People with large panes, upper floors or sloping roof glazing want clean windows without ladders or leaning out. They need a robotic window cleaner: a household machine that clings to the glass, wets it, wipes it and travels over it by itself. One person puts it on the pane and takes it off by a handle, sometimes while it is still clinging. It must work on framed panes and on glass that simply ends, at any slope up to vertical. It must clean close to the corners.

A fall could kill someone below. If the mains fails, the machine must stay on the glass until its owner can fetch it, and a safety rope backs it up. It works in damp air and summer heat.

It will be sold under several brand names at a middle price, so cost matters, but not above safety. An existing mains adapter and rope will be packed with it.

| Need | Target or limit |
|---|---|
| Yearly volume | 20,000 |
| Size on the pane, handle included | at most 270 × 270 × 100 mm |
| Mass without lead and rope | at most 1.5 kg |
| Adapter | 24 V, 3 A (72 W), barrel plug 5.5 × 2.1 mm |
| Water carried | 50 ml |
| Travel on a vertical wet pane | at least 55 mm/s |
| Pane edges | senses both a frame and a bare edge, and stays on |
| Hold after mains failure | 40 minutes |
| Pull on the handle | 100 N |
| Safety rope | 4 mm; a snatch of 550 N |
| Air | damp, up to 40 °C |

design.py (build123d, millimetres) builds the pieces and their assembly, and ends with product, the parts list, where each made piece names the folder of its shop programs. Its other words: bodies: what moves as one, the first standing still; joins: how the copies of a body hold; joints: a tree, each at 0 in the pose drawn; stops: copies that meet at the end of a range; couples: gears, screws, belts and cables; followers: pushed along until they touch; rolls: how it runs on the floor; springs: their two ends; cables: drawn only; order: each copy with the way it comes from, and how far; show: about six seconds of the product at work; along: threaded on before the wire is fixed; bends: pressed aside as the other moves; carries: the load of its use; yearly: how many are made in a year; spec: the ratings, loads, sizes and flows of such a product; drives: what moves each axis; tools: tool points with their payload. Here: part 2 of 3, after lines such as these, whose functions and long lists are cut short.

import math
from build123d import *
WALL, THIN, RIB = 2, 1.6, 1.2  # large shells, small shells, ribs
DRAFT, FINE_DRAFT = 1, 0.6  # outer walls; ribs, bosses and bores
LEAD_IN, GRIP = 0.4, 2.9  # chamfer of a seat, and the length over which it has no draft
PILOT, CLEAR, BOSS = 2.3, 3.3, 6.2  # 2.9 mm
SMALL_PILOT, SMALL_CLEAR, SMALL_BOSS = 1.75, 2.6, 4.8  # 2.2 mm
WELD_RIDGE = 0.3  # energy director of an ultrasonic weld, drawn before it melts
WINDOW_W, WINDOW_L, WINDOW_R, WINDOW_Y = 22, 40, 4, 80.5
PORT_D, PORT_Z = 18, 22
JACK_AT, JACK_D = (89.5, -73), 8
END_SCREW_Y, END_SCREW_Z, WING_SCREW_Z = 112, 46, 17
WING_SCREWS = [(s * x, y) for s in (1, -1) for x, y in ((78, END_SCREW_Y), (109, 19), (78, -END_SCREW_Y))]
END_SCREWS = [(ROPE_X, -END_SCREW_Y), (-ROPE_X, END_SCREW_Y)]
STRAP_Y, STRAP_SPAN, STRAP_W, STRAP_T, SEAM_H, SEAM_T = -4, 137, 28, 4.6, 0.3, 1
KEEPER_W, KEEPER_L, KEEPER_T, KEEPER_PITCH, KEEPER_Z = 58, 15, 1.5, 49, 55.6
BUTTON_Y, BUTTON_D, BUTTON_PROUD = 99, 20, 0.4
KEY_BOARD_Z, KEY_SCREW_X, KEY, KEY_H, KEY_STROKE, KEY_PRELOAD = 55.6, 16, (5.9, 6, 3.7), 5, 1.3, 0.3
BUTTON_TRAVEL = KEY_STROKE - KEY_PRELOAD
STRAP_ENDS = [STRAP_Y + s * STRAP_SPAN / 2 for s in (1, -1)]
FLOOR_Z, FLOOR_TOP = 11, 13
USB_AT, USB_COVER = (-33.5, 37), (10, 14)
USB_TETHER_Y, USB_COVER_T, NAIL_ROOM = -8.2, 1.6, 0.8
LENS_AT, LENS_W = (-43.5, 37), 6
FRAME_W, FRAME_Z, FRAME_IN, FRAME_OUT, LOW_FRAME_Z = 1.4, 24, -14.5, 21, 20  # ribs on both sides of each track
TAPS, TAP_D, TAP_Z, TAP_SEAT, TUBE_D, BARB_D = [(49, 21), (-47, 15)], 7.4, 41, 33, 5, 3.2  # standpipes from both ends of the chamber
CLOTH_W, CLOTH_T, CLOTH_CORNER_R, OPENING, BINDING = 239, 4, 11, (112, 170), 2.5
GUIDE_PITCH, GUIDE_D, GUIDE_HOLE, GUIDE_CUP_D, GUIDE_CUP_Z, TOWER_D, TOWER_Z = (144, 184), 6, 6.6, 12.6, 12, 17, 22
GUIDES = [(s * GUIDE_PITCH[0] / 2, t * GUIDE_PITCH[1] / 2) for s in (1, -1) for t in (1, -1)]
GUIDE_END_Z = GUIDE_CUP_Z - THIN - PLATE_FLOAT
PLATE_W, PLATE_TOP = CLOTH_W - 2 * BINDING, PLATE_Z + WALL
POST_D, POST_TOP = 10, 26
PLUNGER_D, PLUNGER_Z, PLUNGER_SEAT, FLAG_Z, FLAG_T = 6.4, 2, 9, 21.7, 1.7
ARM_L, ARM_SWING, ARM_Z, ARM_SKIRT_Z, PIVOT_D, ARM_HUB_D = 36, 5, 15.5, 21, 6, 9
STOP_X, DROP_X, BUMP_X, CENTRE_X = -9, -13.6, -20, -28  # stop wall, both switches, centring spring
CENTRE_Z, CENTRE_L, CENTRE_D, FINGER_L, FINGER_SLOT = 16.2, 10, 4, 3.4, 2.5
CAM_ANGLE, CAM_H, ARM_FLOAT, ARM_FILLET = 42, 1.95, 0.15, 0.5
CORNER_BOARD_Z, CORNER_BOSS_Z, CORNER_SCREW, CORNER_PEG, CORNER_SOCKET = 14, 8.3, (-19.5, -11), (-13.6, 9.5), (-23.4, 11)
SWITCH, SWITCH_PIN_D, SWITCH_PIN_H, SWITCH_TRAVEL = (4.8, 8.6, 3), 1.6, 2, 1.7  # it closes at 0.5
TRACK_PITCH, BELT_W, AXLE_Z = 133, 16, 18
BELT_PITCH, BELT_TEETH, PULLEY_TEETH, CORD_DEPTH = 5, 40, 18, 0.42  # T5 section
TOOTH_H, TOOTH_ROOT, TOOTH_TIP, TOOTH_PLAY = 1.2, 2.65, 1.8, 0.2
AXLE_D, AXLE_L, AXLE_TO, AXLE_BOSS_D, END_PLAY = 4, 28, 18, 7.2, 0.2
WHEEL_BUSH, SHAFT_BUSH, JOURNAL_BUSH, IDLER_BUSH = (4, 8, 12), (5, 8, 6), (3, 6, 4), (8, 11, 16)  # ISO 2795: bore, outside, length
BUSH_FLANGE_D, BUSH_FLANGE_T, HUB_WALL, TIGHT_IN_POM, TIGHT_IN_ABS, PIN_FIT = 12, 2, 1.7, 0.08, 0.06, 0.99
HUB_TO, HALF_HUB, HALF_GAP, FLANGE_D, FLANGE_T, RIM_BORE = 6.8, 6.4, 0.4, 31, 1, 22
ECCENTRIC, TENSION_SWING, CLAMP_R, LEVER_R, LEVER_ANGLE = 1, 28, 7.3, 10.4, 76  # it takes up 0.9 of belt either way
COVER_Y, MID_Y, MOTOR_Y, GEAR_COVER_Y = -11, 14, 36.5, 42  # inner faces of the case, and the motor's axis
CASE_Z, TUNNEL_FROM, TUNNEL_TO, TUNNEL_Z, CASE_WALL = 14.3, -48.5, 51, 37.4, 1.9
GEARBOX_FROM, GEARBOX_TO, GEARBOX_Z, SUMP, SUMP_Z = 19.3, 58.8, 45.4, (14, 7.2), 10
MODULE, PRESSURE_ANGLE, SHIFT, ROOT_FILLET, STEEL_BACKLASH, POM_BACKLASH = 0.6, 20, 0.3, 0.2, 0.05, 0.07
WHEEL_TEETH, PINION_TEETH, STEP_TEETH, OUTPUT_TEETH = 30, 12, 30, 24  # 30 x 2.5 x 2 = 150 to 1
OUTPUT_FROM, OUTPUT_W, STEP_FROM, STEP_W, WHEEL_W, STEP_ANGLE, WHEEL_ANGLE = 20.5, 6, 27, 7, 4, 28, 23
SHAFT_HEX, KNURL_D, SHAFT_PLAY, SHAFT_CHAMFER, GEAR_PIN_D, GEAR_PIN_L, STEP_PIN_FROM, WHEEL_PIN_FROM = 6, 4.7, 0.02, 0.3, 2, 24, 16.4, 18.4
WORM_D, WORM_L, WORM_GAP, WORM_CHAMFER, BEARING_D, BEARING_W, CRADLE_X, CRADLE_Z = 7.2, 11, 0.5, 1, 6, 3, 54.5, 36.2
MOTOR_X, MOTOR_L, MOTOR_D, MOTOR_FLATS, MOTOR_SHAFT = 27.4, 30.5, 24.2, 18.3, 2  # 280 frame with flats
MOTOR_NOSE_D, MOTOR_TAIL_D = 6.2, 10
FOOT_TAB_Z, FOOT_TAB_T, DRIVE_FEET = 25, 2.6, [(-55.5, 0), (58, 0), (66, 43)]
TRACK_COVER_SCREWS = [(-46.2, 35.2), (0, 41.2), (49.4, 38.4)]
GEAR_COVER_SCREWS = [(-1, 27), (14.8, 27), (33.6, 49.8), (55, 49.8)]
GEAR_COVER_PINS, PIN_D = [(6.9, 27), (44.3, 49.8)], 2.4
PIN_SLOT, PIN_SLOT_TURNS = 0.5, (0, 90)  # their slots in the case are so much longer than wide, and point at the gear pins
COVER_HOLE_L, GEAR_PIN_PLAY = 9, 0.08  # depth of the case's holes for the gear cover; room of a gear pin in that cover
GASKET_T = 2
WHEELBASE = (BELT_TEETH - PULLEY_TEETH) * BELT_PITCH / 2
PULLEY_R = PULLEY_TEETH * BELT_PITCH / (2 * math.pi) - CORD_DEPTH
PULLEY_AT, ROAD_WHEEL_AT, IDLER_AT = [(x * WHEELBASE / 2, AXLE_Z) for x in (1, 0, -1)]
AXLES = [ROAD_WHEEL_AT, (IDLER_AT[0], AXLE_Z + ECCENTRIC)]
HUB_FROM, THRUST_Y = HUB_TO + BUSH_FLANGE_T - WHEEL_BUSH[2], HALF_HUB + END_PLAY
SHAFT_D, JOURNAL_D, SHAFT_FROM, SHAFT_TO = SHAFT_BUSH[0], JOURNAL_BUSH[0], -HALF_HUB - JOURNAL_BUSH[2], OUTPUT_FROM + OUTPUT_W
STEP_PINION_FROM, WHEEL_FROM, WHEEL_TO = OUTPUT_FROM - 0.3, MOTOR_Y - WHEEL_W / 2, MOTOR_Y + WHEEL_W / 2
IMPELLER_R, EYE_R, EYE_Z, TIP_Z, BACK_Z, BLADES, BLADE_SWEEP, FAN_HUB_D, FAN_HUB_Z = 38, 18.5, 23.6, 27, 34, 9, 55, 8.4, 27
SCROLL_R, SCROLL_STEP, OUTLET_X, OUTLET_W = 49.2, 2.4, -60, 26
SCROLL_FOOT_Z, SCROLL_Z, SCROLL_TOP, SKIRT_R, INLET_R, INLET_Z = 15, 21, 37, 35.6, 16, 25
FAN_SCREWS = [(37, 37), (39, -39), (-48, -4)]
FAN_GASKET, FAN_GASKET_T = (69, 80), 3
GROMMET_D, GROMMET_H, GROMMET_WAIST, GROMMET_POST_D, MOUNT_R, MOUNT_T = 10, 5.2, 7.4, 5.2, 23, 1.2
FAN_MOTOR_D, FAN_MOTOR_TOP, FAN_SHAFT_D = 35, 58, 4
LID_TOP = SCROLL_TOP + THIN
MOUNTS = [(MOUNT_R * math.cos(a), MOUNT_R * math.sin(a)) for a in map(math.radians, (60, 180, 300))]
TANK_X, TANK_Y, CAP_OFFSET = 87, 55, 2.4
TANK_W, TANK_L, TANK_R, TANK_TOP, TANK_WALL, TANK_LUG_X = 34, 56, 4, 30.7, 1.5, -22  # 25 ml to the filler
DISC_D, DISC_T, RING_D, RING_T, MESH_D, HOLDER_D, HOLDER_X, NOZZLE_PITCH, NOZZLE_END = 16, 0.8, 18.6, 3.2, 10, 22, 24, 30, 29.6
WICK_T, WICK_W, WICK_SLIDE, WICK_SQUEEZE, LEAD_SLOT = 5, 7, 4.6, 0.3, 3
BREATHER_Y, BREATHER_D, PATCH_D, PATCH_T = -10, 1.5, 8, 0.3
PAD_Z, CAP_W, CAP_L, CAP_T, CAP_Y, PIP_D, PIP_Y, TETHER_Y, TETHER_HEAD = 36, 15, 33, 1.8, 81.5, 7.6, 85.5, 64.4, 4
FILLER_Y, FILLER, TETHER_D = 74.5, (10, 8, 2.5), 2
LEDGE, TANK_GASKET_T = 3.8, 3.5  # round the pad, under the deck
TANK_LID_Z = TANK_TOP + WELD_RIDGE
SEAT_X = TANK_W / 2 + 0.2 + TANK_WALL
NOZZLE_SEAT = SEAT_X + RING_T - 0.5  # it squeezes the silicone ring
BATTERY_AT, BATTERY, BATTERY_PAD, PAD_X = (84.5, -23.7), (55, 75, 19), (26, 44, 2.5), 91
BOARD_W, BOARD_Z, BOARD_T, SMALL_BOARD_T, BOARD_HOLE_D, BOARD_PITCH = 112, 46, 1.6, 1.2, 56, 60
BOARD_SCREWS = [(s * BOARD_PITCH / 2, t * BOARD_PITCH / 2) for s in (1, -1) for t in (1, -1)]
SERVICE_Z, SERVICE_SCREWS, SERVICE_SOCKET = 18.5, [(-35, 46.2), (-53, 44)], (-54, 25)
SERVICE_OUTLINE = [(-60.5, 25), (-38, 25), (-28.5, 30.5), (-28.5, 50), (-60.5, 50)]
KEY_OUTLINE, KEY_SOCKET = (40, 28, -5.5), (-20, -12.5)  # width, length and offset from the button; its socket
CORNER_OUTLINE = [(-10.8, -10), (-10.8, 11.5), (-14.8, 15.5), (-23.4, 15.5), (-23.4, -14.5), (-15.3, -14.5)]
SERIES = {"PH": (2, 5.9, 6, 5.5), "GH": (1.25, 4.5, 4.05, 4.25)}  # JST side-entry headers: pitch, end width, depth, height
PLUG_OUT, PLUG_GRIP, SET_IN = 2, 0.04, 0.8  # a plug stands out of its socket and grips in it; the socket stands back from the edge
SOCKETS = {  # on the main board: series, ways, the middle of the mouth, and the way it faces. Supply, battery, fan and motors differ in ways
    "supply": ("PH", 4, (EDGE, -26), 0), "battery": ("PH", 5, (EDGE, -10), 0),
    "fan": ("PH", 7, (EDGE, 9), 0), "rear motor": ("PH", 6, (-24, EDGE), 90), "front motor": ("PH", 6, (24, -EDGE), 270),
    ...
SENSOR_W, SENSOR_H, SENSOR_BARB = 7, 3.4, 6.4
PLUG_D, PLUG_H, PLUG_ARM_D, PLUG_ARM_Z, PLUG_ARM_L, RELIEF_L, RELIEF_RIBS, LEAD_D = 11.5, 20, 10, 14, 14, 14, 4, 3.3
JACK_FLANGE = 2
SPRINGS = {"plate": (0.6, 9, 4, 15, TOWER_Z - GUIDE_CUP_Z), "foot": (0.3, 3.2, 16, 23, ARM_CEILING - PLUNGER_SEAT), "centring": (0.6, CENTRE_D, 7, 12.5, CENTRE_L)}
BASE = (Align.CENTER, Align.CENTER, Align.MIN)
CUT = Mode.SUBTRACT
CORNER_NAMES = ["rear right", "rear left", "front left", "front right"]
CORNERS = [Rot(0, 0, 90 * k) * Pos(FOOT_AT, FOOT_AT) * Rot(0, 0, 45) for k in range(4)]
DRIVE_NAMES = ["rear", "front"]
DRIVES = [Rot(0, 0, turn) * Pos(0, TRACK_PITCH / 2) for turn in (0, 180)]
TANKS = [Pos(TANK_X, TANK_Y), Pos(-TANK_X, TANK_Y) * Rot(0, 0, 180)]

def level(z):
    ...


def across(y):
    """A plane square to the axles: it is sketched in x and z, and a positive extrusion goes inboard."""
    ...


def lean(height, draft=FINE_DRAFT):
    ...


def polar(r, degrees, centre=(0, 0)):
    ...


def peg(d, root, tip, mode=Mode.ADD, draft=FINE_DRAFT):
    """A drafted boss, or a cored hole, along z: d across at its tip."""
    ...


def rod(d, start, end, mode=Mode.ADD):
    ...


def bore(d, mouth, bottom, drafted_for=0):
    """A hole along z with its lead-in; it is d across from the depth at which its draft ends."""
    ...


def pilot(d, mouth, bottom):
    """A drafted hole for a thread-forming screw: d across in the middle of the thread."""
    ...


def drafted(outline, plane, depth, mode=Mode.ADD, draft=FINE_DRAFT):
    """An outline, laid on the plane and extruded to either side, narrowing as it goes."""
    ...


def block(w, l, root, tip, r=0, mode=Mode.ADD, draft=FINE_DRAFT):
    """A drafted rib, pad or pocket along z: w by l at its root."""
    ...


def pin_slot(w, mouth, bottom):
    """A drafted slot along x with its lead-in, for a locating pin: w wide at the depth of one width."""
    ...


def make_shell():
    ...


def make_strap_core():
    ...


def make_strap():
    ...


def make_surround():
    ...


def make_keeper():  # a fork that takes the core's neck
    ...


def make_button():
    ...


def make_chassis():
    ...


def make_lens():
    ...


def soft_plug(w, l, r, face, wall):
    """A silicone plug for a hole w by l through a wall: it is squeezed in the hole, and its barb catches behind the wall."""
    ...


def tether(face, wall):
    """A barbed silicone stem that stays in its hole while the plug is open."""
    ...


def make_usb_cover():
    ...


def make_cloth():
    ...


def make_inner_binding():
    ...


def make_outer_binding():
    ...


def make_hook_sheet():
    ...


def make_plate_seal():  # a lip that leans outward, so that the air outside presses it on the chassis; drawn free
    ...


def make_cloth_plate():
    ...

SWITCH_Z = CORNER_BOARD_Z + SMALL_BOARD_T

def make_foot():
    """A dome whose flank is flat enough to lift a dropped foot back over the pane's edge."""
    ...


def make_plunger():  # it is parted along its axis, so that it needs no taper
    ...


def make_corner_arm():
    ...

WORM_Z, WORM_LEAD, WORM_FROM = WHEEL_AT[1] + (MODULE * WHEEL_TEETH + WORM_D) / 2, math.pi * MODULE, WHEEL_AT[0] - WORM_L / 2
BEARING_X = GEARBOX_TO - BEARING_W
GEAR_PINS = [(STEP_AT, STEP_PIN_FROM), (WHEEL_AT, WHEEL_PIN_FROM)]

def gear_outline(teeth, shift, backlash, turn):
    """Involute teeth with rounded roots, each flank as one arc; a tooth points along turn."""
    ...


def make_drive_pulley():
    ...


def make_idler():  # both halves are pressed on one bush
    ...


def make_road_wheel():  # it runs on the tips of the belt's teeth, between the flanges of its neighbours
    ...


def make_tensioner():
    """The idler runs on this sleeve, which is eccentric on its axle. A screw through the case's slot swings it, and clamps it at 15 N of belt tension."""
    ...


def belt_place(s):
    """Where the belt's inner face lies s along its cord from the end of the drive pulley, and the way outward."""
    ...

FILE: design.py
def make_belt():  # T5-200, bought with its tread
    with BuildPart() as belt:
        with BuildSketch():
            SlotCenterToCenter(WHEELBASE, 2 * AXLE_Z)
            SlotCenterToCenter(WHEELBASE, 2 * PULLEY_R, mode=CUT)
            with Locations(*[belt_place(k * BELT_PITCH) for k in range(BELT_TEETH)]):
                Polygon((-TOOTH_H, TOOTH_TIP / 2), (-TOOTH_H, -TOOTH_TIP / 2), (0.3, -TOOTH_ROOT / 2 - 0.1), (0.3, TOOTH_ROOT / 2 + 0.1), align=None)
        extrude(amount=BELT_W / 2, both=True)
    return belt.part


def make_output_shaft():  # the only moving part that leaves the gearbox; its hexagon drives both halves of the pulley
    with BuildPart() as shaft:
        with BuildSketch():
            RegularPolygon(SHAFT_HEX / 2, 6, major_radius=False)
        extrude(amount=HALF_HUB, both=True)
        rod(JOURNAL_D - SHAFT_PLAY, SHAFT_FROM, -HALF_HUB)
        rod(SHAFT_D - SHAFT_PLAY, HALF_HUB, OUTPUT_FROM - SHAFT_CHAMFER)
        with Locations((0, 0, OUTPUT_FROM - SHAFT_CHAMFER)):
            Cone((SHAFT_D - SHAFT_PLAY) / 2, KNURL_D / 2, SHAFT_CHAMFER, align=BASE)
        rod(KNURL_D, OUTPUT_FROM, SHAFT_TO)  # knurled for the output gear
        ends = shaft.edges().filter_by(GeomType.CIRCLE).sort_by(Axis.Z)
        chamfer([ends[0], ends[-1]], SHAFT_CHAMFER)
    return shaft.part


# In each pair a tooth of the pinion faces a gap of the gear
OUTPUT_GEAR = (OUTPUT_TEETH, -SHIFT, STEEL_BACKLASH, 180 / OUTPUT_TEETH - STEP_ANGLE)
STEP_PINION = (PINION_TEETH, SHIFT, STEEL_BACKLASH, 180 - STEP_ANGLE)
STEP_GEAR = (STEP_TEETH, -SHIFT, STEEL_BACKLASH + POM_BACKLASH, 180 / STEP_TEETH - WHEEL_ANGLE)
WHEEL_PINION = (PINION_TEETH, SHIFT, 0, 180 - WHEEL_ANGLE)
OUTPUT_BORE, GEAR_BORE = KNURL_D - 0.08, GEAR_PIN_D + 0.06


def make_output_gear():
    with BuildPart() as gear:
        extrude(level(OUTPUT_FROM) * gear_outline(*OUTPUT_GEAR), OUTPUT_W, dir=(0, 0, 1))
        rod(OUTPUT_BORE, OUTPUT_FROM, SHAFT_TO, CUT)
    return gear.part


def make_step_gear():
    with BuildPart() as gear:
        extrude(level(STEP_PINION_FROM) * gear_outline(*STEP_PINION), STEP_FROM - STEP_PINION_FROM, dir=(0, 0, 1))
        extrude(level(STEP_FROM) * gear_outline(*STEP_GEAR), STEP_W, dir=(0, 0, 1))
        rod(GEAR_BORE, STEP_PINION_FROM, STEP_FROM + STEP_W, CUT)
    return gear.part


def make_worm_wheel():  # moulded with its pinion; straight teeth, thinned for the worm's small lead angle
    with BuildPart() as wheel:
        extrude(level(STEP_FROM) * gear_outline(*WHEEL_PINION), WHEEL_FROM - STEP_FROM, dir=(0, 0, 1))
        extrude(level(WHEEL_FROM) * gear_outline(WHEEL_TEETH, 0, POM_BACKLASH, -90), WHEEL_W, dir=(0, 0, 1))
        peg(MODULE * WHEEL_TEETH - 5, WHEEL_TO, WHEEL_FROM + WALL, CUT, 3)
        peg(GEAR_PIN_D + 2 * THIN, WHEEL_FROM + WALL, WHEEL_TO)
        bore(GEAR_BORE, STEP_FROM, WHEEL_TO)
    return wheel.part


WORM_TIP_R, WORM_ROOT_R = WORM_D / 2 + MODULE, WORM_D / 2 - 1.25 * MODULE
WORM_START = WORM_L / 2 % WORM_LEAD  # where the groove crosses +x, which faces the wheel


def make_worm():  # single start, right hand
    top = WORM_TIP_R + 0.1
    mouth = WORM_GAP / 2 + lean(top - WORM_ROOT_R, PRESSURE_ANGLE)
    with BuildPart() as groove:
        with BuildLine() as turn:
            Helix(WORM_LEAD, WORM_LEAD, WORM_D / 2)
        with BuildSketch(Plane.XZ):
            Polygon((WORM_ROOT_R, -WORM_GAP / 2), (top, -mouth), (top, mouth), (WORM_ROOT_R, WORM_GAP / 2), align=None)
        sweep(path=turn.line, is_frenet=True)
    with BuildPart() as worm:
        rod(2 * WORM_TIP_R, 0, WORM_L)
        chamfer(worm.edges().filter_by(GeomType.CIRCLE).sort_by(Axis.Z)[-1], WORM_CHAMFER)
        for k in range(-2, math.ceil(WORM_L / WORM_LEAD)):
            with Locations((0, 0, WORM_START + k * WORM_LEAD)):
                add(groove.part, mode=CUT)
        rod(MOTOR_SHAFT, 0, WORM_L, CUT)
        peg(MOTOR_SHAFT, WORM_L, WORM_L - SHAFT_CHAMFER, CUT, 45)
    return worm.part


def tunnel_outline(grow):
    """Round the belt, open toward the glass."""
    with BuildSketch() as outline:
        with Locations((TUNNEL_FROM - grow, CASE_Z if grow > 0 else 0)):
            Rectangle(TUNNEL_TO - TUNNEL_FROM + 2 * grow, TUNNEL_Z + grow - (CASE_Z if grow > 0 else 0), align=Align.MIN)
        corners = outline.vertices().group_by(Axis.Y)[-1].sort_by(Axis.X)
        fillet(corners[0], 14 + grow)
        fillet(outline.vertices().group_by(Axis.Y)[-1].sort_by(Axis.X)[-1], 7 + grow)
    return outline.sketch


MOTOR_ROOM = (MOTOR_X - MOTOR_L - 0.3, MOTOR_X + 0.1, WORM_Z - MOTOR_FLATS / 2 - 0.2, WORM_Z + MOTOR_FLATS / 2 + 0.2)
GEAR_ROOM = [(GEARBOX_FROM, GEARBOX_TO, 0, MOTOR_ROOM[2] - CASE_WALL), (MOTOR_ROOM[1] + CASE_WALL, GEARBOX_TO, 0, CRADLE_Z),
             (MOTOR_ROOM[1] + CASE_WALL, CRADLE_X, 0, GEARBOX_Z)]
GEARBOX = [MOTOR_ROOM, (GEARBOX_FROM, GEARBOX_TO, 0, GEARBOX_Z)]


def gearbox_outline(rooms, grow=0):
    with BuildSketch() as outline:
        for x0, x1, z0, z1 in rooms:
            z0 = max(z0 - grow, CASE_Z if grow else 0)
            with Locations((x0 - grow, z0)):
                Rectangle(x1 - x0 + 2 * grow, z1 + grow - z0, align=Align.MIN)
    return outline.sketch


def motor_seats(mode=CUT):
    """Half-round seats for the motor's nose and tail and for the worm's bearing, on the plane where case and cover meet."""
    with Locations(Plane(origin=(0, MOTOR_Y, WORM_Z), z_dir=(1, 0, 0)).location):
        rod(MOTOR_NOSE_D + 0.04, MOTOR_X - 1, MOTOR_X + 3, mode)
        rod(MOTOR_TAIL_D + 0.04, MOTOR_ROOM[0] - 3, MOTOR_ROOM[0] + 1, mode)
        rod(BEARING_D, BEARING_X - 0.03, GEARBOX_TO + 0.03, mode)
        rod(BEARING_D - 1.4, CRADLE_X - 1, GEARBOX_TO + 0.5, mode)  # its shoulders touch the outer ring only


def foot_tab(x, y, wall_x, root):
    """A slotted foot that runs along the wall from y = root past its screw."""
    tip = y + math.copysign(4.5, y - root)
    outer = x + math.copysign(5, x - wall_x)
    with Locations(Location(((outer + wall_x) / 2, 0, FOOT_TAB_Z + FOOT_TAB_T / 2), (-90, 0, 0))):
        block(abs(outer - wall_x), FOOT_TAB_T + 2 * lean(y - root), root, tip)
    with BuildSketch(level(FOOT_TAB_Z - 1)) as slot:
        with Locations((x, tip)):
            SlotCenterToCenter(9, SMALL_BOSS + 0.3, rotation=90)
    extrude(slot.sketch, FOOT_TAB_T + 2, mode=CUT)


def on_axles(points):
    """Places whose z points outboard, at these (x, z)."""
    return Locations(*[Location((x, 0, z), (-90, 0, 0)) for x, z in points])


def make_drive_case():  # its wall parts the wet tunnel from the greased gearbox
    parting, back, shoulder = MID_Y, MID_Y + WALL, HUB_TO + BUSH_FLANGE_T + END_PLAY
    tunnel, gearbox = tunnel_outline(CASE_WALL + 0.2), gearbox_outline(GEARBOX, CASE_WALL)
    with BuildSketch() as slot:
        SlotArc(Edge.make_three_point_arc(*[polar(CLAMP_R, 90 + k * TENSION_SWING, AXLES[1]) for k in (-1, 0, 1)]), SMALL_CLEAR)
    with BuildPart() as case:
        drafted(tunnel, across(parting), parting - COVER_Y)
        drafted(tunnel, across(parting), -WALL)
        drafted(gearbox, across(parting), parting - MOTOR_Y)
        for x, y in DRIVE_FEET[:2]:
            foot_tab(x, y, TUNNEL_FROM - 1 if x < 0 else TUNNEL_TO + 1, parting)
        with on_axles(TRACK_COVER_SCREWS):
            peg(SMALL_BOSS + 0.4, parting, COVER_Y)
        with on_axles(GEAR_COVER_SCREWS + GEAR_COVER_PINS):
            peg(SMALL_BOSS + 1.2, parting, MOTOR_Y)
        drafted(tunnel_outline(0), across(COVER_Y), COVER_Y - parting, CUT)
        for room in ([MOTOR_ROOM], GEAR_ROOM):
            drafted(gearbox_outline(room), across(MOTOR_Y), MOTOR_Y - back, CUT)
        drafted(gearbox_outline([(CRADLE_X + THIN, GEARBOX_TO, CRADLE_Z + THIN, GEARBOX_Z)]), across(parting), parting - MOTOR_Y + BEARING_D / 2 + THIN, CUT)
        # the track cover holds the other ends of both axles and of the output shaft
        with on_axles(AXLES):
            peg(AXLE_BOSS_D - 0.2, back, AXLE_TO + THIN)
        with on_axles([ROAD_WHEEL_AT]):
            peg(AXLE_BOSS_D, parting, shoulder)
            bore(PIN_FIT * AXLE_D, shoulder, AXLE_TO, AXLE_TO - shoulder - GRIP)
        with on_axles(AXLES[1:]):
            bore(PIN_FIT * AXLE_D, parting, AXLE_TO, AXLE_TO - parting - GRIP)
        extrude(across(parting) * slot.sketch, WALL, dir=(0, 1, 0), mode=CUT)
        with on_axles([PULLEY_AT]):
            peg(SHAFT_BUSH[1] + 2 * THIN - 0.2, parting, THRUST_Y)
            bore(SHAFT_BUSH[1] - TIGHT_IN_ABS, THRUST_Y, THRUST_Y + SHAFT_BUSH[2], SHAFT_BUSH[2] - GRIP)
            peg(SHAFT_D + 1, THRUST_Y, back, CUT)
        for (at, start), end in zip(GEAR_PINS, (STEP_PINION_FROM - END_PLAY, STEP_FROM - END_PLAY)):
            with on_axles([at]):
                peg(GEAR_PIN_D + 2 * THIN, back, end)
                bore(PIN_FIT * GEAR_PIN_D, end, start, end - start - GRIP)
        with on_axles(TRACK_COVER_SCREWS):
            pilot(SMALL_PILOT, COVER_Y, COVER_Y + 12)
            peg(2.2, back, COVER_Y + 12 + THIN, CUT)
        with on_axles(GEAR_COVER_SCREWS):
            pilot(SMALL_PILOT, MOTOR_Y, MOTOR_Y - COVER_HOLE_L)
        for at, turn in zip(GEAR_COVER_PINS, PIN_SLOT_TURNS):  # the gear pins place the cover, and the slots keep it from turning
            with on_axles([at]), Locations(Rot(0, 0, turn)):
                pin_slot(PIN_D + 0.04, MOTOR_Y, MOTOR_Y - COVER_HOLE_L)
        with on_axles(GEAR_COVER_SCREWS + GEAR_COVER_PINS):
            peg(3, parting, MOTOR_Y - COVER_HOLE_L - THIN, CUT)
        motor_seats()
    return case.part


def make_track_cover():
    with BuildPart() as cover:
        with BuildSketch(across(COVER_Y)):
            add(tunnel_outline(CASE_WALL))
            with Locations(*TRACK_COVER_SCREWS):
                Circle(SMALL_BOSS / 2 + 0.6)
                Circle(SMALL_CLEAR / 2, mode=CUT)
        extrude(amount=CASE_WALL)
        for at, d, face in zip(AXLES, (WHEEL_BUSH[1] + 0.8, IDLER_BUSH[0] + 2 * ECCENTRIC), (HUB_FROM - END_PLAY, -THRUST_Y)):
            with on_axles([at]):
                peg(d, COVER_Y, face)  # wide enough to keep the wheel and its bush on
                bore(AXLE_D + 0.06, face, COVER_Y, face - COVER_Y - GRIP)
        with on_axles([PULLEY_AT]):
            peg(JOURNAL_BUSH[1] + 2 * THIN, COVER_Y, -THRUST_Y)
            bore(JOURNAL_BUSH[1] - TIGHT_IN_ABS, -THRUST_Y, -THRUST_Y - JOURNAL_BUSH[2])
        with on_axles([(x, FRAME_Z - 3.5) for x, _ in (PULLEY_AT, *AXLES)]):  # pads that lean on the chassis rib when the track is pushed sideways
            peg(4, COVER_Y - CASE_WALL, FRAME_IN + FRAME_W / 2 + END_PLAY, draft=30)
    return cover.part


def gear_cover_rooms(mode=CUT):
    """The gears are shut in; the motor lies in a window, and the fan's exhaust cools it."""
    drafted(gearbox_outline([MOTOR_ROOM]), across(MOTOR_Y), MOTOR_Y - GEAR_COVER_Y - CASE_WALL, mode)
    drafted(gearbox_outline(GEAR_ROOM), across(MOTOR_Y), MOTOR_Y - GEAR_COVER_Y, mode)
    motor_seats(mode)


def make_gear_cover():
    top = GEAR_COVER_Y + CASE_WALL
    with BuildPart() as cover:
        drafted(gearbox_outline(GEARBOX, CASE_WALL - 0.1), across(MOTOR_Y), MOTOR_Y - top)
        with on_axles(GEAR_COVER_SCREWS + GEAR_COVER_PINS):
            peg(SMALL_BOSS + 1.6, MOTOR_Y, MOTOR_Y + CASE_WALL)
        with on_axles(GEAR_COVER_PINS):  # they line up the halves of each seat
            peg(PIN_D - 0.06, MOTOR_Y, MOTOR_Y - GRIP)
        foot_tab(*DRIVE_FEET[2], GEARBOX_TO + 1, MOTOR_Y)
        gear_cover_rooms()
        drafted(gearbox_outline([(CRADLE_X + THIN, GEARBOX_TO, CRADLE_Z + THIN, GEARBOX_Z)]), across(top), top - MOTOR_Y - BEARING_D / 2 - THIN, CUT)
        with on_axles(GEAR_COVER_SCREWS):
            rod(SMALL_CLEAR, MOTOR_Y, MOTOR_Y + CASE_WALL, CUT)
        for (at, start), end in zip(GEAR_PINS, (STEP_FROM + STEP_W + END_PLAY, WHEEL_TO + END_PLAY)):
            with on_axles([at]):
                peg(GEAR_PIN_D + 2 * THIN, GEAR_COVER_Y, end)
                bore(GEAR_PIN_D + GEAR_PIN_PLAY, end, start + GEAR_PIN_L + END_PLAY)
    return cover.part


def drive_gasket_outline():
    """Under the edges of the case and both covers; one web runs between the tunnel and the gearbox."""
    with BuildSketch() as outline:
        for x0, x1, y0, y1, mode in ((TUNNEL_FROM - 3, TUNNEL_TO + 3, FRAME_IN + 0.8, FRAME_OUT - 1, Mode.ADD),
                                     (GEARBOX_FROM - 3, GEARBOX_TO + 3, MID_Y - 1, GEAR_COVER_Y + 3, Mode.ADD),
                                     (TUNNEL_FROM + 0.6, TUNNEL_TO - 0.6, COVER_Y + 0.4, MID_Y + END_PLAY, CUT),
                                     (GEARBOX_FROM + 0.6, GEARBOX_TO - 0.6, MID_Y + 3.5, GEAR_COVER_Y - 0.6, CUT)):
            with Locations((x0, y0)):
                Rectangle(x1 - x0, y1 - y0, align=Align.MIN, mode=mode)
        fillet(outline.vertices(), 1)
    return outline.sketch


def make_drive_gasket():
    with BuildPart() as gasket:
        extrude(drive_gasket_outline(), GASKET_T)
    return gasket.part


# ---- Fan: it turns clockwise, seen from the strap


def scroll_outline(grow=0, open_by=0):
    """A four-centre spiral that widens from the tongue to the outlet."""
    e = SCROLL_STEP / 2
    near, far, mouth = -SCROLL_R - grow, OUTLET_W - SCROLL_R + grow, OUTLET_X - open_by
    with BuildSketch() as outline:
        with BuildLine():
            for k, centre in enumerate(((-e, -e), (e, -e), (e, e), (-e, e))):
                r = SCROLL_R - e - k * SCROLL_STEP + grow
                arc = CenterArc(centre, r, 90 * (k - 1), 90 if k < 3 else math.degrees(math.asin((e - far) / r)))
            Polyline(arc @ 1, (mouth, far), (mouth, near), (-e, near))
        make_face()
        fillet(outline.vertices().sort_by_distance(arc @ 1)[0], 1)
    return outline.sketch


def fan_ears(root, tip):
    for x, y in FAN_SCREWS:
        with Locations(Location((x, y), math.degrees(math.atan2(y, x)))):
            with Locations((-2, 0)):
                block(12, 8, root, tip, 3.9)
            rod(CLEAR, root, tip, CUT)


def make_scroll():
    with BuildPart() as scroll:
        drafted(scroll_outline(THIN), level(SCROLL_TOP), SCROLL_Z - SCROLL_TOP)
        fan_ears(SCROLL_TOP, SCROLL_TOP - WALL)
        drafted(scroll_outline(0, 2), level(SCROLL_TOP), SCROLL_Z + THIN - SCROLL_TOP, CUT)
        peg(2 * (SKIRT_R + THIN), SCROLL_Z, SCROLL_FOOT_Z)
        peg(2 * SKIRT_R, SCROLL_FOOT_Z, SCROLL_Z, CUT)
        peg(2 * (INLET_R + THIN), SCROLL_Z + THIN, INLET_Z)
        peg(2 * INLET_R, SCROLL_Z, INLET_Z, CUT)
        fillet([e for e in scroll.edges().filter_by(GeomType.CIRCLE) if e.radius < INLET_R + 1 and abs(e.center().Z - SCROLL_Z) < 0.01], 2)
    return scroll.part


def make_fan_lid():
    with BuildPart() as lid:
        extrude(level(SCROLL_TOP) * scroll_outline(THIN), THIN)
        fan_ears(SCROLL_TOP, LID_TOP)
        with BuildSketch(level(SCROLL_TOP)):  # a lip that centres it in the scroll
            add(scroll_outline(-0.2, -1))
            add(scroll_outline(-0.2 - RIB, 2), mode=CUT)
        extrude(amount=-1)
        with Locations(*MOUNTS):
            peg(GROMMET_POST_D - 0.1, LID_TOP, LID_TOP + GROMMET_H)
            pilot(PILOT, LID_TOP + GROMMET_H, SCROLL_TOP)
        with Locations(*BOARD_SCREWS):
            peg(BOSS, LID_TOP, BOARD_Z)
            pilot(PILOT, BOARD_Z, LID_TOP)
        rod(13, SCROLL_TOP, LID_TOP, CUT)
    return lid.part


def shroud_line(r):
    """The height of the shroud's upper face at this radius."""
    return EYE_Z + RIB + (TIP_Z - EYE_Z) * (r - EYE_R) / (IMPELLER_R - EYE_R)


def make_shroud():
    neck = EYE_R + RIB
    with BuildPart() as shroud:
        with BuildSketch(Plane.XZ):
            Polygon((EYE_R, EYE_Z), (IMPELLER_R, TIP_Z), (IMPELLER_R, shroud_line(IMPELLER_R)), (neck, shroud_line(neck)),
                    (neck, shroud_line(neck) + 0.8), (EYE_R, shroud_line(neck) + 0.8), align=None)
        revolve(axis=Axis.Z)
    return shroud.part


def make_impeller():
    heel, toe = EYE_R + RIB + 0.75, IMPELLER_R - 0.9
    middle = Edge.make_three_point_arc(polar(heel, 0), polar((heel + toe) / 2, BLADE_SWEEP * 0.6), polar(toe, BLADE_SWEEP))
    with BuildPart() as impeller:
        # each blade, and the narrow weld rib along its end, on which the shroud lies
        for width, short in ((RIB + 0.2, WELD_RIDGE), (0.7, 0)):
            with BuildSketch() as blade:
                SlotArc(middle, width)
            with PolarLocations(0, BLADES):
                drafted(blade.sketch, level(BACK_Z), EYE_Z - BACK_Z)
            with BuildSketch(Plane.XZ):
                Polygon((EYE_R, 0), (IMPELLER_R, 0), (IMPELLER_R, shroud_line(IMPELLER_R) + short), (EYE_R, shroud_line(EYE_R) + short), align=None)
            revolve(axis=Axis.Z, mode=CUT)
        rod(2 * IMPELLER_R, BACK_Z, BACK_Z + 1.5)
        peg(FAN_HUB_D, BACK_Z, FAN_HUB_Z, draft=2)
        bore(FAN_SHAFT_D - 0.05, BACK_Z + 1.5, FAN_HUB_Z)  # the shaft's knurl bites in
    return impeller.part


def make_fan_gasket():
    with BuildPart() as gasket:
        rod(FAN_GASKET[1], 0, FAN_GASKET_T)
        rod(FAN_GASKET[0], 0, FAN_GASKET_T, CUT)
    return gasket.part


# ---- Tanks and nozzles

ON_PORT = Location((0, 0, PORT_Z), (0, 90, 0))  # z runs out along the spray
NOZZLE_SCREWS = [(0, s * NOZZLE_PITCH / 2) for s in (1, -1)]


def make_tank():
    with BuildPart() as tank:
        block(TANK_W, TANK_L, TANK_TOP, FLOOR_TOP, TANK_R, draft=DRAFT)
        with Locations((TANK_LUG_X + 1, 0)):
            block(10.5, 9, TANK_TOP, TANK_TOP - WALL, 1.5)
        with Locations(ON_PORT):
            peg(HOLDER_D, TANK_W / 2 - TANK_WALL, HOLDER_X)
            with Locations(*NOZZLE_SCREWS):
                peg(SMALL_BOSS, TANK_W / 2 - 1, HOLDER_X)
                pilot(SMALL_PILOT, HOLDER_X, TANK_W / 2 + 0.6)
            peg(RING_D + 0.2, HOLDER_X, SEAT_X, CUT)
            rod(MESH_D, TANK_W / 2 - 3, SEAT_X, CUT)
            with Locations((-HOLDER_D / 2, 0)):  # the way out for the disc's leads
                block(6, LEAD_SLOT, HOLDER_X, SEAT_X, 0, CUT)
        block(TANK_W + 0.5, TANK_L, TANK_TOP, TANK_TOP + 3, 0, CUT, 2)  # room for the lid
        block(TANK_W - 2 * TANK_WALL, TANK_L - 2 * TANK_WALL, TANK_TOP, FLOOR_TOP + TANK_WALL, TANK_R - TANK_WALL, CUT, DRAFT)
        with Locations((TANK_LUG_X, 0)):
            rod(CLEAR, TANK_TOP - WALL, TANK_TOP, CUT)
    return tank.part


def filler_outline(side):  # the filler, and the hole for the cap's tether
    with BuildSketch() as outline:
        with Locations((side * CAP_OFFSET, FILLER_Y - TANK_Y)):
            RectangleRounded(*FILLER)
        with Locations((side * CAP_OFFSET, TETHER_Y - TANK_Y)):
            Circle(TETHER_D / 2)
    return outline.sketch


PAD_Y, WICK_BACK = WINDOW_Y - TANK_Y, WICK_SLIDE - (TANK_W / 2 - TANK_WALL - 0.3)


def tank_lid(side):
    """Its raised pad fills the deck's window; the cap sits toward the outside."""
    top = TANK_LID_Z + TANK_WALL
    inner_w, inner_l = TANK_W - 2 * TANK_WALL - 0.3, TANK_L - 2 * TANK_WALL - 0.3
    with BuildPart() as lid:
        # the energy director, on the middle of the tub's rim
        for grow, mode, root, tip in ((WELD_RIDGE - TANK_WALL / 2, Mode.ADD, TANK_LID_Z, TANK_TOP), (-TANK_WALL / 2 - 0.1, CUT, TANK_TOP, TANK_LID_Z)):
            block(TANK_W + 2 * grow, TANK_L + 2 * grow, root, tip, TANK_R + grow, mode, 30)
        with BuildSketch(level(TANK_LID_Z)):
            RectangleRounded(TANK_W, TANK_L, TANK_R)
            with Locations((0, PAD_Y)):
                RectangleRounded(WINDOW_W + 2 * LEDGE, WINDOW_L + 2 * LEDGE, WINDOW_R + LEDGE)
        extrude(amount=TANK_WALL)
        block(inner_w, inner_l, TANK_LID_Z, TANK_LID_Z - 1.5, TANK_R - TANK_WALL)  # a lip that locates the weld
        block(inner_w - 2 * RIB, inner_l - 2 * RIB, TANK_LID_Z - 1.5, TANK_LID_Z, 1.2, CUT)
        # a pointed post comes down behind the wick, and keeps it on the disc
        face, low = -WICK_BACK - WICK_SQUEEZE, PORT_Z - WICK_T / 2
        length = inner_w / 2 - 0.5 - face
        with Locations((-side * (face + length / 2), 0)):
            block(length, THIN + 0.2, TANK_LID_Z, low)
            block(length - 2 * lean(TANK_LID_Z - low), THIN + 0.2 - 2 * lean(TANK_LID_Z - low), low, low - 1.2, draft=20)
        with Locations((0, PAD_Y)):
            block(WINDOW_W - 0.8, WINDOW_L - 0.8, top, PAD_Z, WINDOW_R - 0.4, draft=DRAFT)
        near, far = PAD_Y - WINDOW_L / 2 + WALL, PAD_Y + WINDOW_L / 2 - WALL
        for y0, y1 in ((near, inner_l / 2 - RIB - 0.2), (TANK_L / 2, far)):  # cored on both sides of the seam
            with Locations((0, (y0 + y1) / 2)):
                block(WINDOW_W - 2 * WALL, y1 - y0, TANK_LID_Z, PAD_Z - TANK_WALL, 2, CUT, DRAFT)
        extrude(level(PAD_Z) * filler_outline(side), -TANK_WALL, mode=CUT)
        with Locations((0, BREATHER_Y)):  # air takes the place of the water that is sprayed
            rod(BREATHER_D, TANK_LID_Z, top, CUT)
    return lid.part


def make_right_tank_lid():
    return tank_lid(1)


def make_left_tank_lid():
    return tank_lid(-1)


def make_tank_gasket():  # between lid and deck: what is spilt in filling stays outside
    with BuildPart() as gasket:
        with BuildSketch():
            RectangleRounded(WINDOW_W + 2 * LEDGE, WINDOW_L + 2 * LEDGE, WINDOW_R + LEDGE)
            RectangleRounded(WINDOW_W - 0.8, WINDOW_L - 0.8, WINDOW_R - 0.4, mode=CUT)
        extrude(amount=TANK_GASKET_T)
    return gasket.part

def make_tank_cap():
    with BuildPart() as cap:
        with BuildSketch():
            SlotOverall(CAP_L, CAP_W, rotation=90)
        extrude(amount=CAP_T)
        fillet(cap.edges().group_by(Axis.Z)[-1], 0.6)
        with Locations((0, PIP_Y - CAP_Y)):
            peg(PIP_D, CAP_T, CAP_T + 0.8, draft=10)
        with Locations((0, CAP_L / 2)):  # room for a fingernail under the tab
            block(CAP_W, 8, 0, NAIL_ROOM, 0, CUT, 10)
        with Locations((0, FILLER_Y - CAP_Y)):
            soft_plug(*FILLER, 0, -TANK_WALL)
            block(FILLER[0] - 2.6, FILLER[1] - 2.6, -2 * WALL, 0, FILLER[2] - 1.3, CUT)
        with Locations((0, TETHER_Y - CAP_Y)):
            peg(TETHER_HEAD - 0.4, 0, CAP_T - 0.7, draft=10)
            tether(0, -TANK_WALL)
    return cap.part


def make_nozzle():
    with BuildPart() as nozzle:
        with BuildSketch(level(HOLDER_X)):
            Circle(HOLDER_D / 2)
            SlotCenterToCenter(NOZZLE_PITCH, SMALL_BOSS + 1.4, rotation=90)
            with Locations(*NOZZLE_SCREWS):
                Circle(SMALL_CLEAR / 2, mode=CUT)
        extrude(amount=THIN)
        peg(RING_D - 0.1, HOLDER_X, NOZZLE_SEAT)
        peg(PORT_D + 2.4, HOLDER_X + THIN, NOZZLE_END)
        peg(PORT_D - 3, NOZZLE_END, NOZZLE_SEAT + TANK_WALL, CUT, 10)
        peg(MESH_D, NOZZLE_SEAT + TANK_WALL, NOZZLE_SEAT, CUT, 20)
    return nozzle.part


def wick_outline():
    """A cross that reaches the water whichever way the robot hangs; its stem is squeezed between the lid's post and the disc."""
    wall, disc = TANK_W / 2 - TANK_WALL - 0.3, (SEAT_X + NOZZLE_SEAT - DISC_T) / 2 + WICK_SQUEEZE
    with BuildSketch() as outline:
        with Locations((wall, 0)):
            Rectangle(WICK_W, TANK_L - 9, align=(Align.MAX, Align.CENTER))
            Rectangle(2 * wall - WICK_SLIDE, WICK_W, align=(Align.MAX, Align.CENTER))
            Rectangle(disc - wall, math.sqrt(MESH_D ** 2 - WICK_T ** 2) + 0.5, align=(Align.MIN, Align.CENTER))
        fillet(outline.vertices(), 0.6)
    return outline.sketch


def make_wick():
    with BuildPart() as wick:
        extrude(wick_outline(), WICK_T)
    return wick.part


def make_battery_pad():
    with BuildPart() as pad:
        block(*BATTERY_PAD[:2], 0, BATTERY_PAD[2], 3, draft=0)
    return pad.part


# ---- Bare boards


def make_main_board():
    with BuildPart() as board:
        with BuildSketch():
            RectangleRounded(BOARD_W, BOARD_W, 3)
            Circle(BOARD_HOLE_D / 2, mode=CUT)
            with Locations(*BOARD_SCREWS):
                Circle(1.6, mode=CUT)
        extrude(amount=BOARD_T)
    return board.part


def small_board(outline, holes):
    with BuildPart() as board:
        with BuildSketch():
            Polygon(*outline, align=None)
            for at, d in holes:
                with Locations(at):
                    Circle(d / 2, mode=CUT)
        extrude(amount=SMALL_BOARD_T, dir=(0, 0, 1))
    return board.part


def turned_over(point):
    """The service board lies with its parts toward the glass."""
    return point[0], -point[1]


KEY_BOARD = ([(s * KEY_OUTLINE[0] / 2, KEY_OUTLINE[2] + t * KEY_OUTLINE[1] / 2) for s, t in ((-1, -1), (1, -1), (1, 1), (-1, 1))], [((s * KEY_SCREW_X, 0), 2.7) for s in (1, -1)])
SERVICE_BOARD = ([turned_over(p) for p in SERVICE_OUTLINE[::-1]], [(turned_over(p), 2.7) for p in SERVICE_SCREWS])
CORNER_BOARD = (CORNER_OUTLINE, [(CORNER_SCREW, 2.7), (CORNER_PEG, 2.1)])


def make_button_board():
    return small_board(*KEY_BOARD)


def make_service_board():
    return small_board(*SERVICE_BOARD)


def make_corner_board():
    return small_board(*CORNER_BOARD)


# ---- Springs and bought parts


def spring(name):
    wire, outer, _, _, fitted = SPRINGS[name]
    with BuildPart() as coil:
        rod(outer, 0, fitted)
        rod(outer - 2 * wire, 0, fitted, CUT)
    return coil.part


def make_plate_spring():
    return spring("plate")


def make_foot_spring():
    return spring("foot")


def make_centring_spring():
    return spring("centring")


def make_screw(d, length, washer=0):
    """Thread-forming, with a pan head and cross recess."""
    head_d, head_h, point = 1.9 * d, 0.83 * d, 0.8 * d
    with BuildPart() as screw:
        rod(head_d, 0, head_h)
        fillet(screw.edges().sort_by(Axis.Z)[-1], 0.33 * d)
        if washer:
            rod(washer, 0, 0.7)
        rod(d, point - length, 0)
        with Locations((0, 0, -length)):
            Cone(0.1 * d, d / 2, point, align=BASE)
        with Locations((0, 0, head_h)), PolarLocations(0, 2, angular_range=180):
            Box(d, 0.22 * d, head_h, mode=CUT)
    return screw.part


def make_pin(d, length):
    with BuildPart() as pin:
        rod(d, 0, length)
        chamfer(pin.edges().filter_by(GeomType.CIRCLE), 0.1 * d)
    return pin.part


def make_bush(bore_d, outside, length):
    with BuildPart() as bush:
        rod(outside, 0, length)
        chamfer(bush.edges().filter_by(GeomType.CIRCLE), 0.3)
        rod(bore_d + 0.04, 0, length, CUT)
    return bush.part


def make_wheel_bush():
    """Its flange stands on z = 0."""
    bore_d, outside, length = WHEEL_BUSH
    with BuildPart() as bush:
        rod(outside, BUSH_FLANGE_T - length, 0)
        chamfer(bush.edges().sort_by(Axis.Z)[0], 0.3)
        rod(BUSH_FLANGE_D, 0, BUSH_FLANGE_T)
        rod(bore_d + 0.04, BUSH_FLANGE_T - length, BUSH_FLANGE_T, CUT)
    return bush.part


def make_bearing_outer():
    """With its balls and shields."""
    with BuildPart() as ring:
        rod(BEARING_D, 0, BEARING_W)
        rod(MOTOR_SHAFT + 1.24, 0, BEARING_W, CUT)
        rod(MOTOR_SHAFT + 2.04, 1, BEARING_W - 1, CUT)
    return ring.part


def make_bearing_inner():
    with BuildPart() as ring:
        rod(MOTOR_SHAFT + 1.2, 0, BEARING_W)
        rod(MOTOR_SHAFT + 2, 1.02, BEARING_W - 1.02)
        rod(MOTOR_SHAFT - 0.005, 0, BEARING_W, CUT)
    return ring.part


ENCODER_Z = -MOTOR_L - 2.6


def make_track_motor():
    """Its face is z = 0, its flats lie across x; the encoder's board is on its tail."""
    with BuildPart() as motor:
        with BuildSketch():
            Circle(MOTOR_D / 2)
            Rectangle(MOTOR_FLATS, MOTOR_D, mode=Mode.INTERSECT)
        extrude(amount=-MOTOR_L)
        rod(MOTOR_NOSE_D, 0, 1.8)
        rod(MOTOR_TAIL_D, ENCODER_Z, -MOTOR_L)
        block(MOTOR_FLATS, 20, ENCODER_Z, ENCODER_Z - SMALL_BOARD_T, 2, draft=0)
        with Locations((0, -7.5)):
            block(12, 4, ENCODER_Z - SMALL_BOARD_T, ENCODER_Z - 5, draft=0)
        with Locations((3, 6), (-3, 6)):
            block(3, 1.5, ENCODER_Z - SMALL_BOARD_T, ENCODER_Z - 4.5, draft=0)
        rod(MOTOR_SHAFT + 0.06, ENCODER_Z - 5, 2, CUT)
        rod(MOTOR_FLATS - 2.2, -MOTOR_L + 7.8, -3.8, CUT)
    return motor.part


def make_track_rotor():
    with BuildPart() as rotor:
        rod(MOTOR_SHAFT, ENCODER_Z - 2, GEARBOX_TO - MOTOR_X)
        rod(MOTOR_SHAFT + 0.08, WORM_FROM - MOTOR_X, WORM_FROM + WORM_L - 2 - MOTOR_X)  # knurled for the worm
        rod(MOTOR_FLATS - 3, -MOTOR_L + 8, -4)
        rod(9, ENCODER_Z - 4.6, ENCODER_Z - 1.6)
    return rotor.part


MOUNT_Z = LID_TOP + (GROMMET_H - MOUNT_T) / 2


def make_fan_motor():
    with BuildPart() as motor:
        with BuildSketch(level(MOUNT_Z)):
            Circle(FAN_MOTOR_D / 2)
            with PolarLocations(MOUNT_R - 4, len(MOUNTS), 60):
                SlotCenterToCenter(8, GROMMET_D)
            with Locations(*MOUNTS):
                Circle(GROMMET_WAIST / 2, mode=CUT)
        extrude(amount=MOUNT_T)
        rod(FAN_MOTOR_D - 1, MOUNT_Z, MOUNT_Z + 3.4)  # its driver board
        rod(11, SCROLL_TOP, FAN_MOTOR_TOP - 2.5)  # the tube of its two ball bearings
        rod(FAN_MOTOR_D - 7, MOUNT_Z + 6, FAN_MOTOR_TOP - 3.5)
        rod(FAN_SHAFT_D + 0.06, SCROLL_TOP, FAN_MOTOR_TOP, CUT)
    return motor.part


def make_fan_rotor():
    with BuildPart() as rotor:
        rod(FAN_MOTOR_D, MOUNT_Z + 4.4, FAN_MOTOR_TOP)
        chamfer(rotor.edges().sort_by(Axis.Z)[-1], 1)
        rod(FAN_MOTOR_D - 6, MOUNT_Z + 4.4, FAN_MOTOR_TOP - 2.3, CUT)
        rod(FAN_SHAFT_D, FAN_HUB_Z, FAN_MOTOR_TOP)
        with PolarLocations(9.5, 6):
            rod(4.5, FAN_MOTOR_TOP - 3, FAN_MOTOR_TOP, CUT)
    return rotor.part


def make_grommet():
    with BuildPart() as grommet:
        rod(GROMMET_D, 0, GROMMET_H)
        rod(GROMMET_D, (GROMMET_H - MOUNT_T) / 2, (GROMMET_H + MOUNT_T) / 2, CUT)
        rod(GROMMET_WAIST, 0, GROMMET_H)
        rod(GROMMET_POST_D, 0, GROMMET_H, CUT)
    return grommet.part


def make_mist_disc():
    with BuildPart() as disc:
        rod(DISC_D, -DISC_T / 2, DISC_T / 2)
        rod(MESH_D - 2, -DISC_T / 2 + 0.2, DISC_T / 2, CUT)
    return disc.part


def make_mist_ring():
    with BuildPart() as ring:
        rod(RING_D, -RING_T / 2, RING_T / 2)
        rod(MESH_D + 2, -RING_T / 2, RING_T / 2, CUT)
        rod(DISC_D, -DISC_T / 2, DISC_T / 2, CUT)
        with Locations((-RING_D / 2, 0)):  # where the leads come out
            Box(RING_D - DISC_D + 0.4, LEAD_SLOT - 0.6, 1.2, mode=CUT)
    return ring.part


def make_breather():
    with BuildPart() as patch:
        rod(PATCH_D, 0, PATCH_T)
    return patch.part


def make_battery():
    """Four cells side by side in a sleeve."""
    with BuildPart() as battery:
        with Locations((0, 0, BATTERY[2] / 2)):
            Box(*BATTERY)
        fillet(battery.edges().filter_by(Axis.X), 6)
    return battery.part


def make_switch():
    with BuildPart() as switch:
        Box(*SWITCH, align=BASE)
        rod(SWITCH_PIN_D + 0.1, SWITCH[2] - 1 - SWITCH_TRAVEL, SWITCH[2], CUT)
    return switch.part


def make_switch_pin():
    with BuildPart() as pin:
        rod(SWITCH_PIN_D, SWITCH[2] - 1, SWITCH[2] + SWITCH_PIN_H - SWITCH_PIN_D / 2)
        with Locations((0, 0, SWITCH[2] + SWITCH_PIN_H - SWITCH_PIN_D / 2)):
            Sphere(SWITCH_PIN_D / 2)
    return pin.part


def make_key():
    with BuildPart() as key:
        Box(*KEY, align=BASE)
        rod(3.1, 0.5, KEY_H, CUT)
    return key.part


def make_key_stem():
    with BuildPart() as stem:
        rod(3, 0.5 + BUTTON_TRAVEL, KEY_H - KEY_PRELOAD)
    return stem.part


def make_pressure_sensor():
    """It hangs under the board, barb down."""
    with BuildPart() as sensor:
        block(SENSOR_W, SENSOR_W, 0, -SENSOR_H, draft=0)
        peg(BARB_D, -SENSOR_H, 2 - SENSOR_H - SENSOR_BARB)
        peg(BARB_D - 2 * lean(2, 18), 2 - SENSOR_H - SENSOR_BARB, -SENSOR_H - SENSOR_BARB, draft=18)
        rod(1, -SENSOR_H, -SENSOR_H - SENSOR_BARB, CUT)
    return sensor.part


def make_pressure_tube():
    with BuildPart() as tube:
        rod(TUBE_D, TAP_SEAT, TAP_Z)
        rod(BARB_D - 0.2, TAP_SEAT, TAP_Z, CUT)
    return tube.part


def connector(series, ways):
    pitch, ends, depth, height = SERIES[series]
    return pitch * (ways - 1) + ends, depth, height


def make_socket(series, ways):
    """The middle of its mouth is on x = 0 and faces +x; a slot keys the plug."""
    w, depth, height = connector(series, ways)
    with BuildPart() as socket:
        Box(depth, w, height, align=(Align.MAX, Align.CENTER, Align.MIN))
        with Locations((0, 0, height / 2)):
            Box(depth - 1, w - 2, height - 1.2, align=(Align.MAX, Align.CENTER, Align.CENTER), mode=CUT)
            Box(depth - 2, 1.6, height, align=(Align.MAX, Align.CENTER, Align.MIN), mode=CUT)
    return socket.part


def make_plug(series, ways):
    w, depth, height = connector(series, ways)
    with BuildPart() as plug:
        with Locations((PLUG_OUT, 0, height / 2)):
            Box(depth - 1 + PLUG_OUT, w - 2 + PLUG_GRIP, height - 1.2, align=(Align.MAX, Align.CENTER, Align.CENTER))
            Box(depth - 2 + PLUG_OUT, 1.4, height / 2, align=(Align.MAX, Align.CENTER, Align.MIN))
    return plug.part


def make_jack():  # 5.5 x 2.1 barrel socket, M8 x 1
    with BuildPart() as jack:
        rod(10, 0, JACK_FLANGE)
        rod(JACK_D, -8, 0)
        rod(6.5, -13, -8)
        rod(5.6, -9, JACK_FLANGE, CUT)
        rod(2, -9, -2)
    return jack.part


def make_jack_nut():
    with BuildPart() as nut:
        with BuildSketch():
            RegularPolygon(6.5, 6, major_radius=False)
            Circle(JACK_D / 2, mode=CUT)
        extrude(amount=4)
    return nut.part


def make_supply_plug():
    """The right-angle end of the extension lead."""
    step = RELIEF_L / RELIEF_RIBS
    with BuildPart() as plug:
        rod(PLUG_D, 0, PLUG_H)
        fillet(plug.edges().sort_by(Axis.Z)[-1], 1.2)
        rod(PLUG_D - 4, PLUG_H - 0.4, PLUG_H, CUT)
        rod(5.6 + PLUG_GRIP, -9.5, 0)  # a 5.5 barrel, drawn with the socket's contact spring that grips it
        rod(2.1, -9.5, -1, CUT)
        with Locations(Location((0, 0, PLUG_ARM_Z), (90, 0, 0))):
            rod(PLUG_ARM_D, 0, PLUG_ARM_L)
            rod(LEAD_D + 2, PLUG_ARM_L, PLUG_ARM_L + RELIEF_L)
            for k in range(RELIEF_RIBS):
                rod(PLUG_ARM_D - 0.5 * (k + 1), PLUG_ARM_L + k * step + 1.3, PLUG_ARM_L + (k + 1) * step)
    return plug.part


# ---- Where the copies go


def at(point, z, flip=False):
    """Upright on a seat, or upside down under it."""
    return Location((*point, z), (180 if flip else 0, 0, 0))


def axis_at(x, z, y=0, turn=0):
    """In a drive, with z pointing outboard."""
    return Location((x, y, z), (-90, 0, 0)) * Rot(0, 0, turn)


OVER = Rot(180, 0, 0)
ON_MOTOR = Plane(origin=(0, MOTOR_Y, WORM_Z), x_dir=(0, 0, -1), z_dir=(1, 0, 0)).location  # x faces the worm wheel
ON_STRAP = [Pos(0, y) * Rot(0, 0, turn) for y, turn in zip(STRAP_ENDS, (0, 180))]
ON_MAIN = Pos(0, 0, BOARD_Z)
ON_KEY = Pos(0, BUTTON_Y, KEY_BOARD_Z)
ON_SERVICE = Pos(0, 0, SERVICE_Z + SMALL_BOARD_T) * OVER
ON_CORNER = [c * Pos(0, 0, CORNER_BOARD_Z) for c in CORNERS]
ON_DISC = [t * ON_PORT * Pos(0, 0, (SEAT_X + NOZZLE_SEAT) / 2) for t in TANKS]
ON_SWITCH = [c * Pos(x, 0, SWITCH_Z) for c in CORNERS for x in (DROP_X, BUMP_X)]
HEADERS = {name: (series, ways, ON_MAIN * Location((*mouth, BOARD_T), turn)) for name, (series, ways, mouth, turn) in SOCKETS.items()}
HEADERS |= {f"{name} board": ("GH", 3, on * Location((*CORNER_SOCKET, SMALL_BOARD_T), 180)) for name, on in zip(CORNER_NAMES, ON_CORNER)}
HEADERS["button board"] = ("GH", 6, ON_KEY * Location((*KEY_SOCKET, SMALL_BOARD_T), 180))
HEADERS["service board"] = ("GH", 6, ON_SERVICE * Location((*turned_over(SERVICE_SOCKET), SMALL_BOARD_T), 90))
HEADERS = {name: (series, ways, on * Pos(-SET_IN, 0)) for name, (series, ways, on) in HEADERS.items()}
KINDS = {kind: {name: on for name, (*own, on) in HEADERS.items() if tuple(own) == kind} for kind in (("PH", 2), ("PH", 4), ("PH", 5), ("PH", 6), ("PH", 7), ("GH", 3), ("GH", 6))}

SEATS = {
    "Long screw": {
        "shell": [at(p, WING_SCREW_Z - WALL, True) for p in WING_SCREWS] + [at(p, END_SCREW_Z - WALL, True) for p in END_SCREWS],
        "fan": [at(p, LID_TOP) for p in FAN_SCREWS],
        "tanks": [t * Pos(TANK_LUG_X, 0, TANK_TOP) for t in TANKS]},
    "Short screw": {
        "keepers": [on * at((s * KEEPER_PITCH / 2, 0), KEEPER_Z - KEEPER_T, True) for on in ON_STRAP for s in (1, -1)],
        "main board": [at(p, BOARD_Z + BOARD_T) for p in BOARD_SCREWS]},
    "Washer screw": {
        "plate": [at(p, GUIDE_END_Z, True) for p in GUIDES],
        "pivots": [c * Pos(-ARM_L, 0, POST_TOP + ARM_FLOAT) for c in CORNERS],
        "drives": [d * at(p, FOOT_TAB_Z + FOOT_TAB_T) for d in DRIVES for p in DRIVE_FEET],
        "fan motor": [at(p, LID_TOP + GROMMET_H) for p in MOUNTS]},
    "Small screw": {
        **{f"{name} track cover": [d * axis_at(*p, COVER_Y - CASE_WALL) * OVER for p in TRACK_COVER_SCREWS] for name, d in zip(DRIVE_NAMES, DRIVES)},
        **{f"{name} gear cover": [d * axis_at(*p, MOTOR_Y + CASE_WALL) for p in GEAR_COVER_SCREWS] for name, d in zip(DRIVE_NAMES, DRIVES)},
        **{f"{name} nozzle": [t * ON_PORT * at(p, HOLDER_X + THIN) for p in NOZZLE_SCREWS] for name, t in zip(("right", "left"), TANKS)},
        "button board": [at((s * KEY_SCREW_X, BUTTON_Y), KEY_BOARD_Z, True) for s in (1, -1)],
        "service board": [at(p, SERVICE_Z + SMALL_BOARD_T) for p in SERVICE_SCREWS],
        "corner boards": [c * at(CORNER_SCREW, SWITCH_Z) for c in CORNERS]}}


def spread(piece, places):
    return [place * piece for place in places]


def seats(piece):
    return [place for group in SEATS[piece].values() for place in group]


if __name__ == "__main__":
    assembly = Compound(children=[
        Location() * make_chassis(),  # Chassis-1
        Location() * make_shell(),  # Shell-1
        Pos(0, STRAP_Y) * make_strap(),  # Strap-1
        Pos(0, STRAP_Y) * make_strap_core(),  # Strap core-1
        *spread(make_surround(), ON_STRAP),  # Surround
        *spread(make_keeper(), [on * Pos(0, 0, KEEPER_Z - KEEPER_T) for on in ON_STRAP]),  # Keeper
        Pos(0, BUTTON_Y) * make_button(),  # Button-1
        Pos(*LENS_AT) * make_lens(),  # Lens-1
        Pos(*USB_AT) * make_usb_cover(),  # USB cover-1
        Location() * make_cloth_plate(),  # Cloth plate-1
        Pos(0, 0, PLATE_TOP) * make_plate_seal(),  # Plate seal-1
        Pos(0, 0, CLOTH_T) * make_hook_sheet(),  # Hook sheet-1
        Location() * make_cloth(),  # Cloth-1
        Location() * make_inner_binding(),  # Inner binding-1
        Location() * make_outer_binding(),  # Outer binding-1
        *spread(make_plate_spring(), [at(p, GUIDE_CUP_Z) for p in GUIDES]),  # Plate spring
        *spread(make_corner_arm(), CORNERS),  # Corner arm
        *spread(make_plunger(), CORNERS),  # Plunger
        *spread(make_foot(), CORNERS),  # Foot
        *spread(make_foot_spring(), [c * Pos(0, 0, PLUNGER_SEAT) for c in CORNERS]),  # Foot spring
        *spread(make_centring_spring(), [c * axis_at(CENTRE_X, CENTRE_Z, -CENTRE_L / 2) for c in CORNERS]),  # Centring spring
        *spread(make_corner_board(), ON_CORNER),  # Corner board
        *spread(make_switch(), ON_SWITCH),  # Switch
        *spread(make_switch_pin(), ON_SWITCH),  # Switch pin
        *spread(make_drive_case(), DRIVES),  # Drive case
        *spread(make_track_cover(), DRIVES),  # Track cover
        *spread(make_gear_cover(), DRIVES),  # Gear cover
        *spread(make_drive_gasket(), [d * Pos(0, 0, FLOOR_TOP) for d in DRIVES]),  # Drive gasket
        *spread(make_belt(), [d * axis_at(0, AXLE_Z) for d in DRIVES]),  # Belt
        *spread(make_drive_pulley(), [d * axis_at(*PULLEY_AT) * side for side in (Location(), OVER) for d in DRIVES]),  # Drive pulley
        *spread(make_road_wheel(), [d * axis_at(*ROAD_WHEEL_AT) for d in DRIVES]),  # Road wheel
        *spread(make_idler(), [d * axis_at(*IDLER_AT) * side for side in (Location(), OVER) for d in DRIVES]),  # Idler
        *spread(make_tensioner(), [d * axis_at(*IDLER_AT) for d in DRIVES]),  # Tensioner
        *spread(make_pin(AXLE_D, AXLE_L), [d * axis_at(*p, AXLE_TO - AXLE_L) for d in DRIVES for p in AXLES]),  # Axle
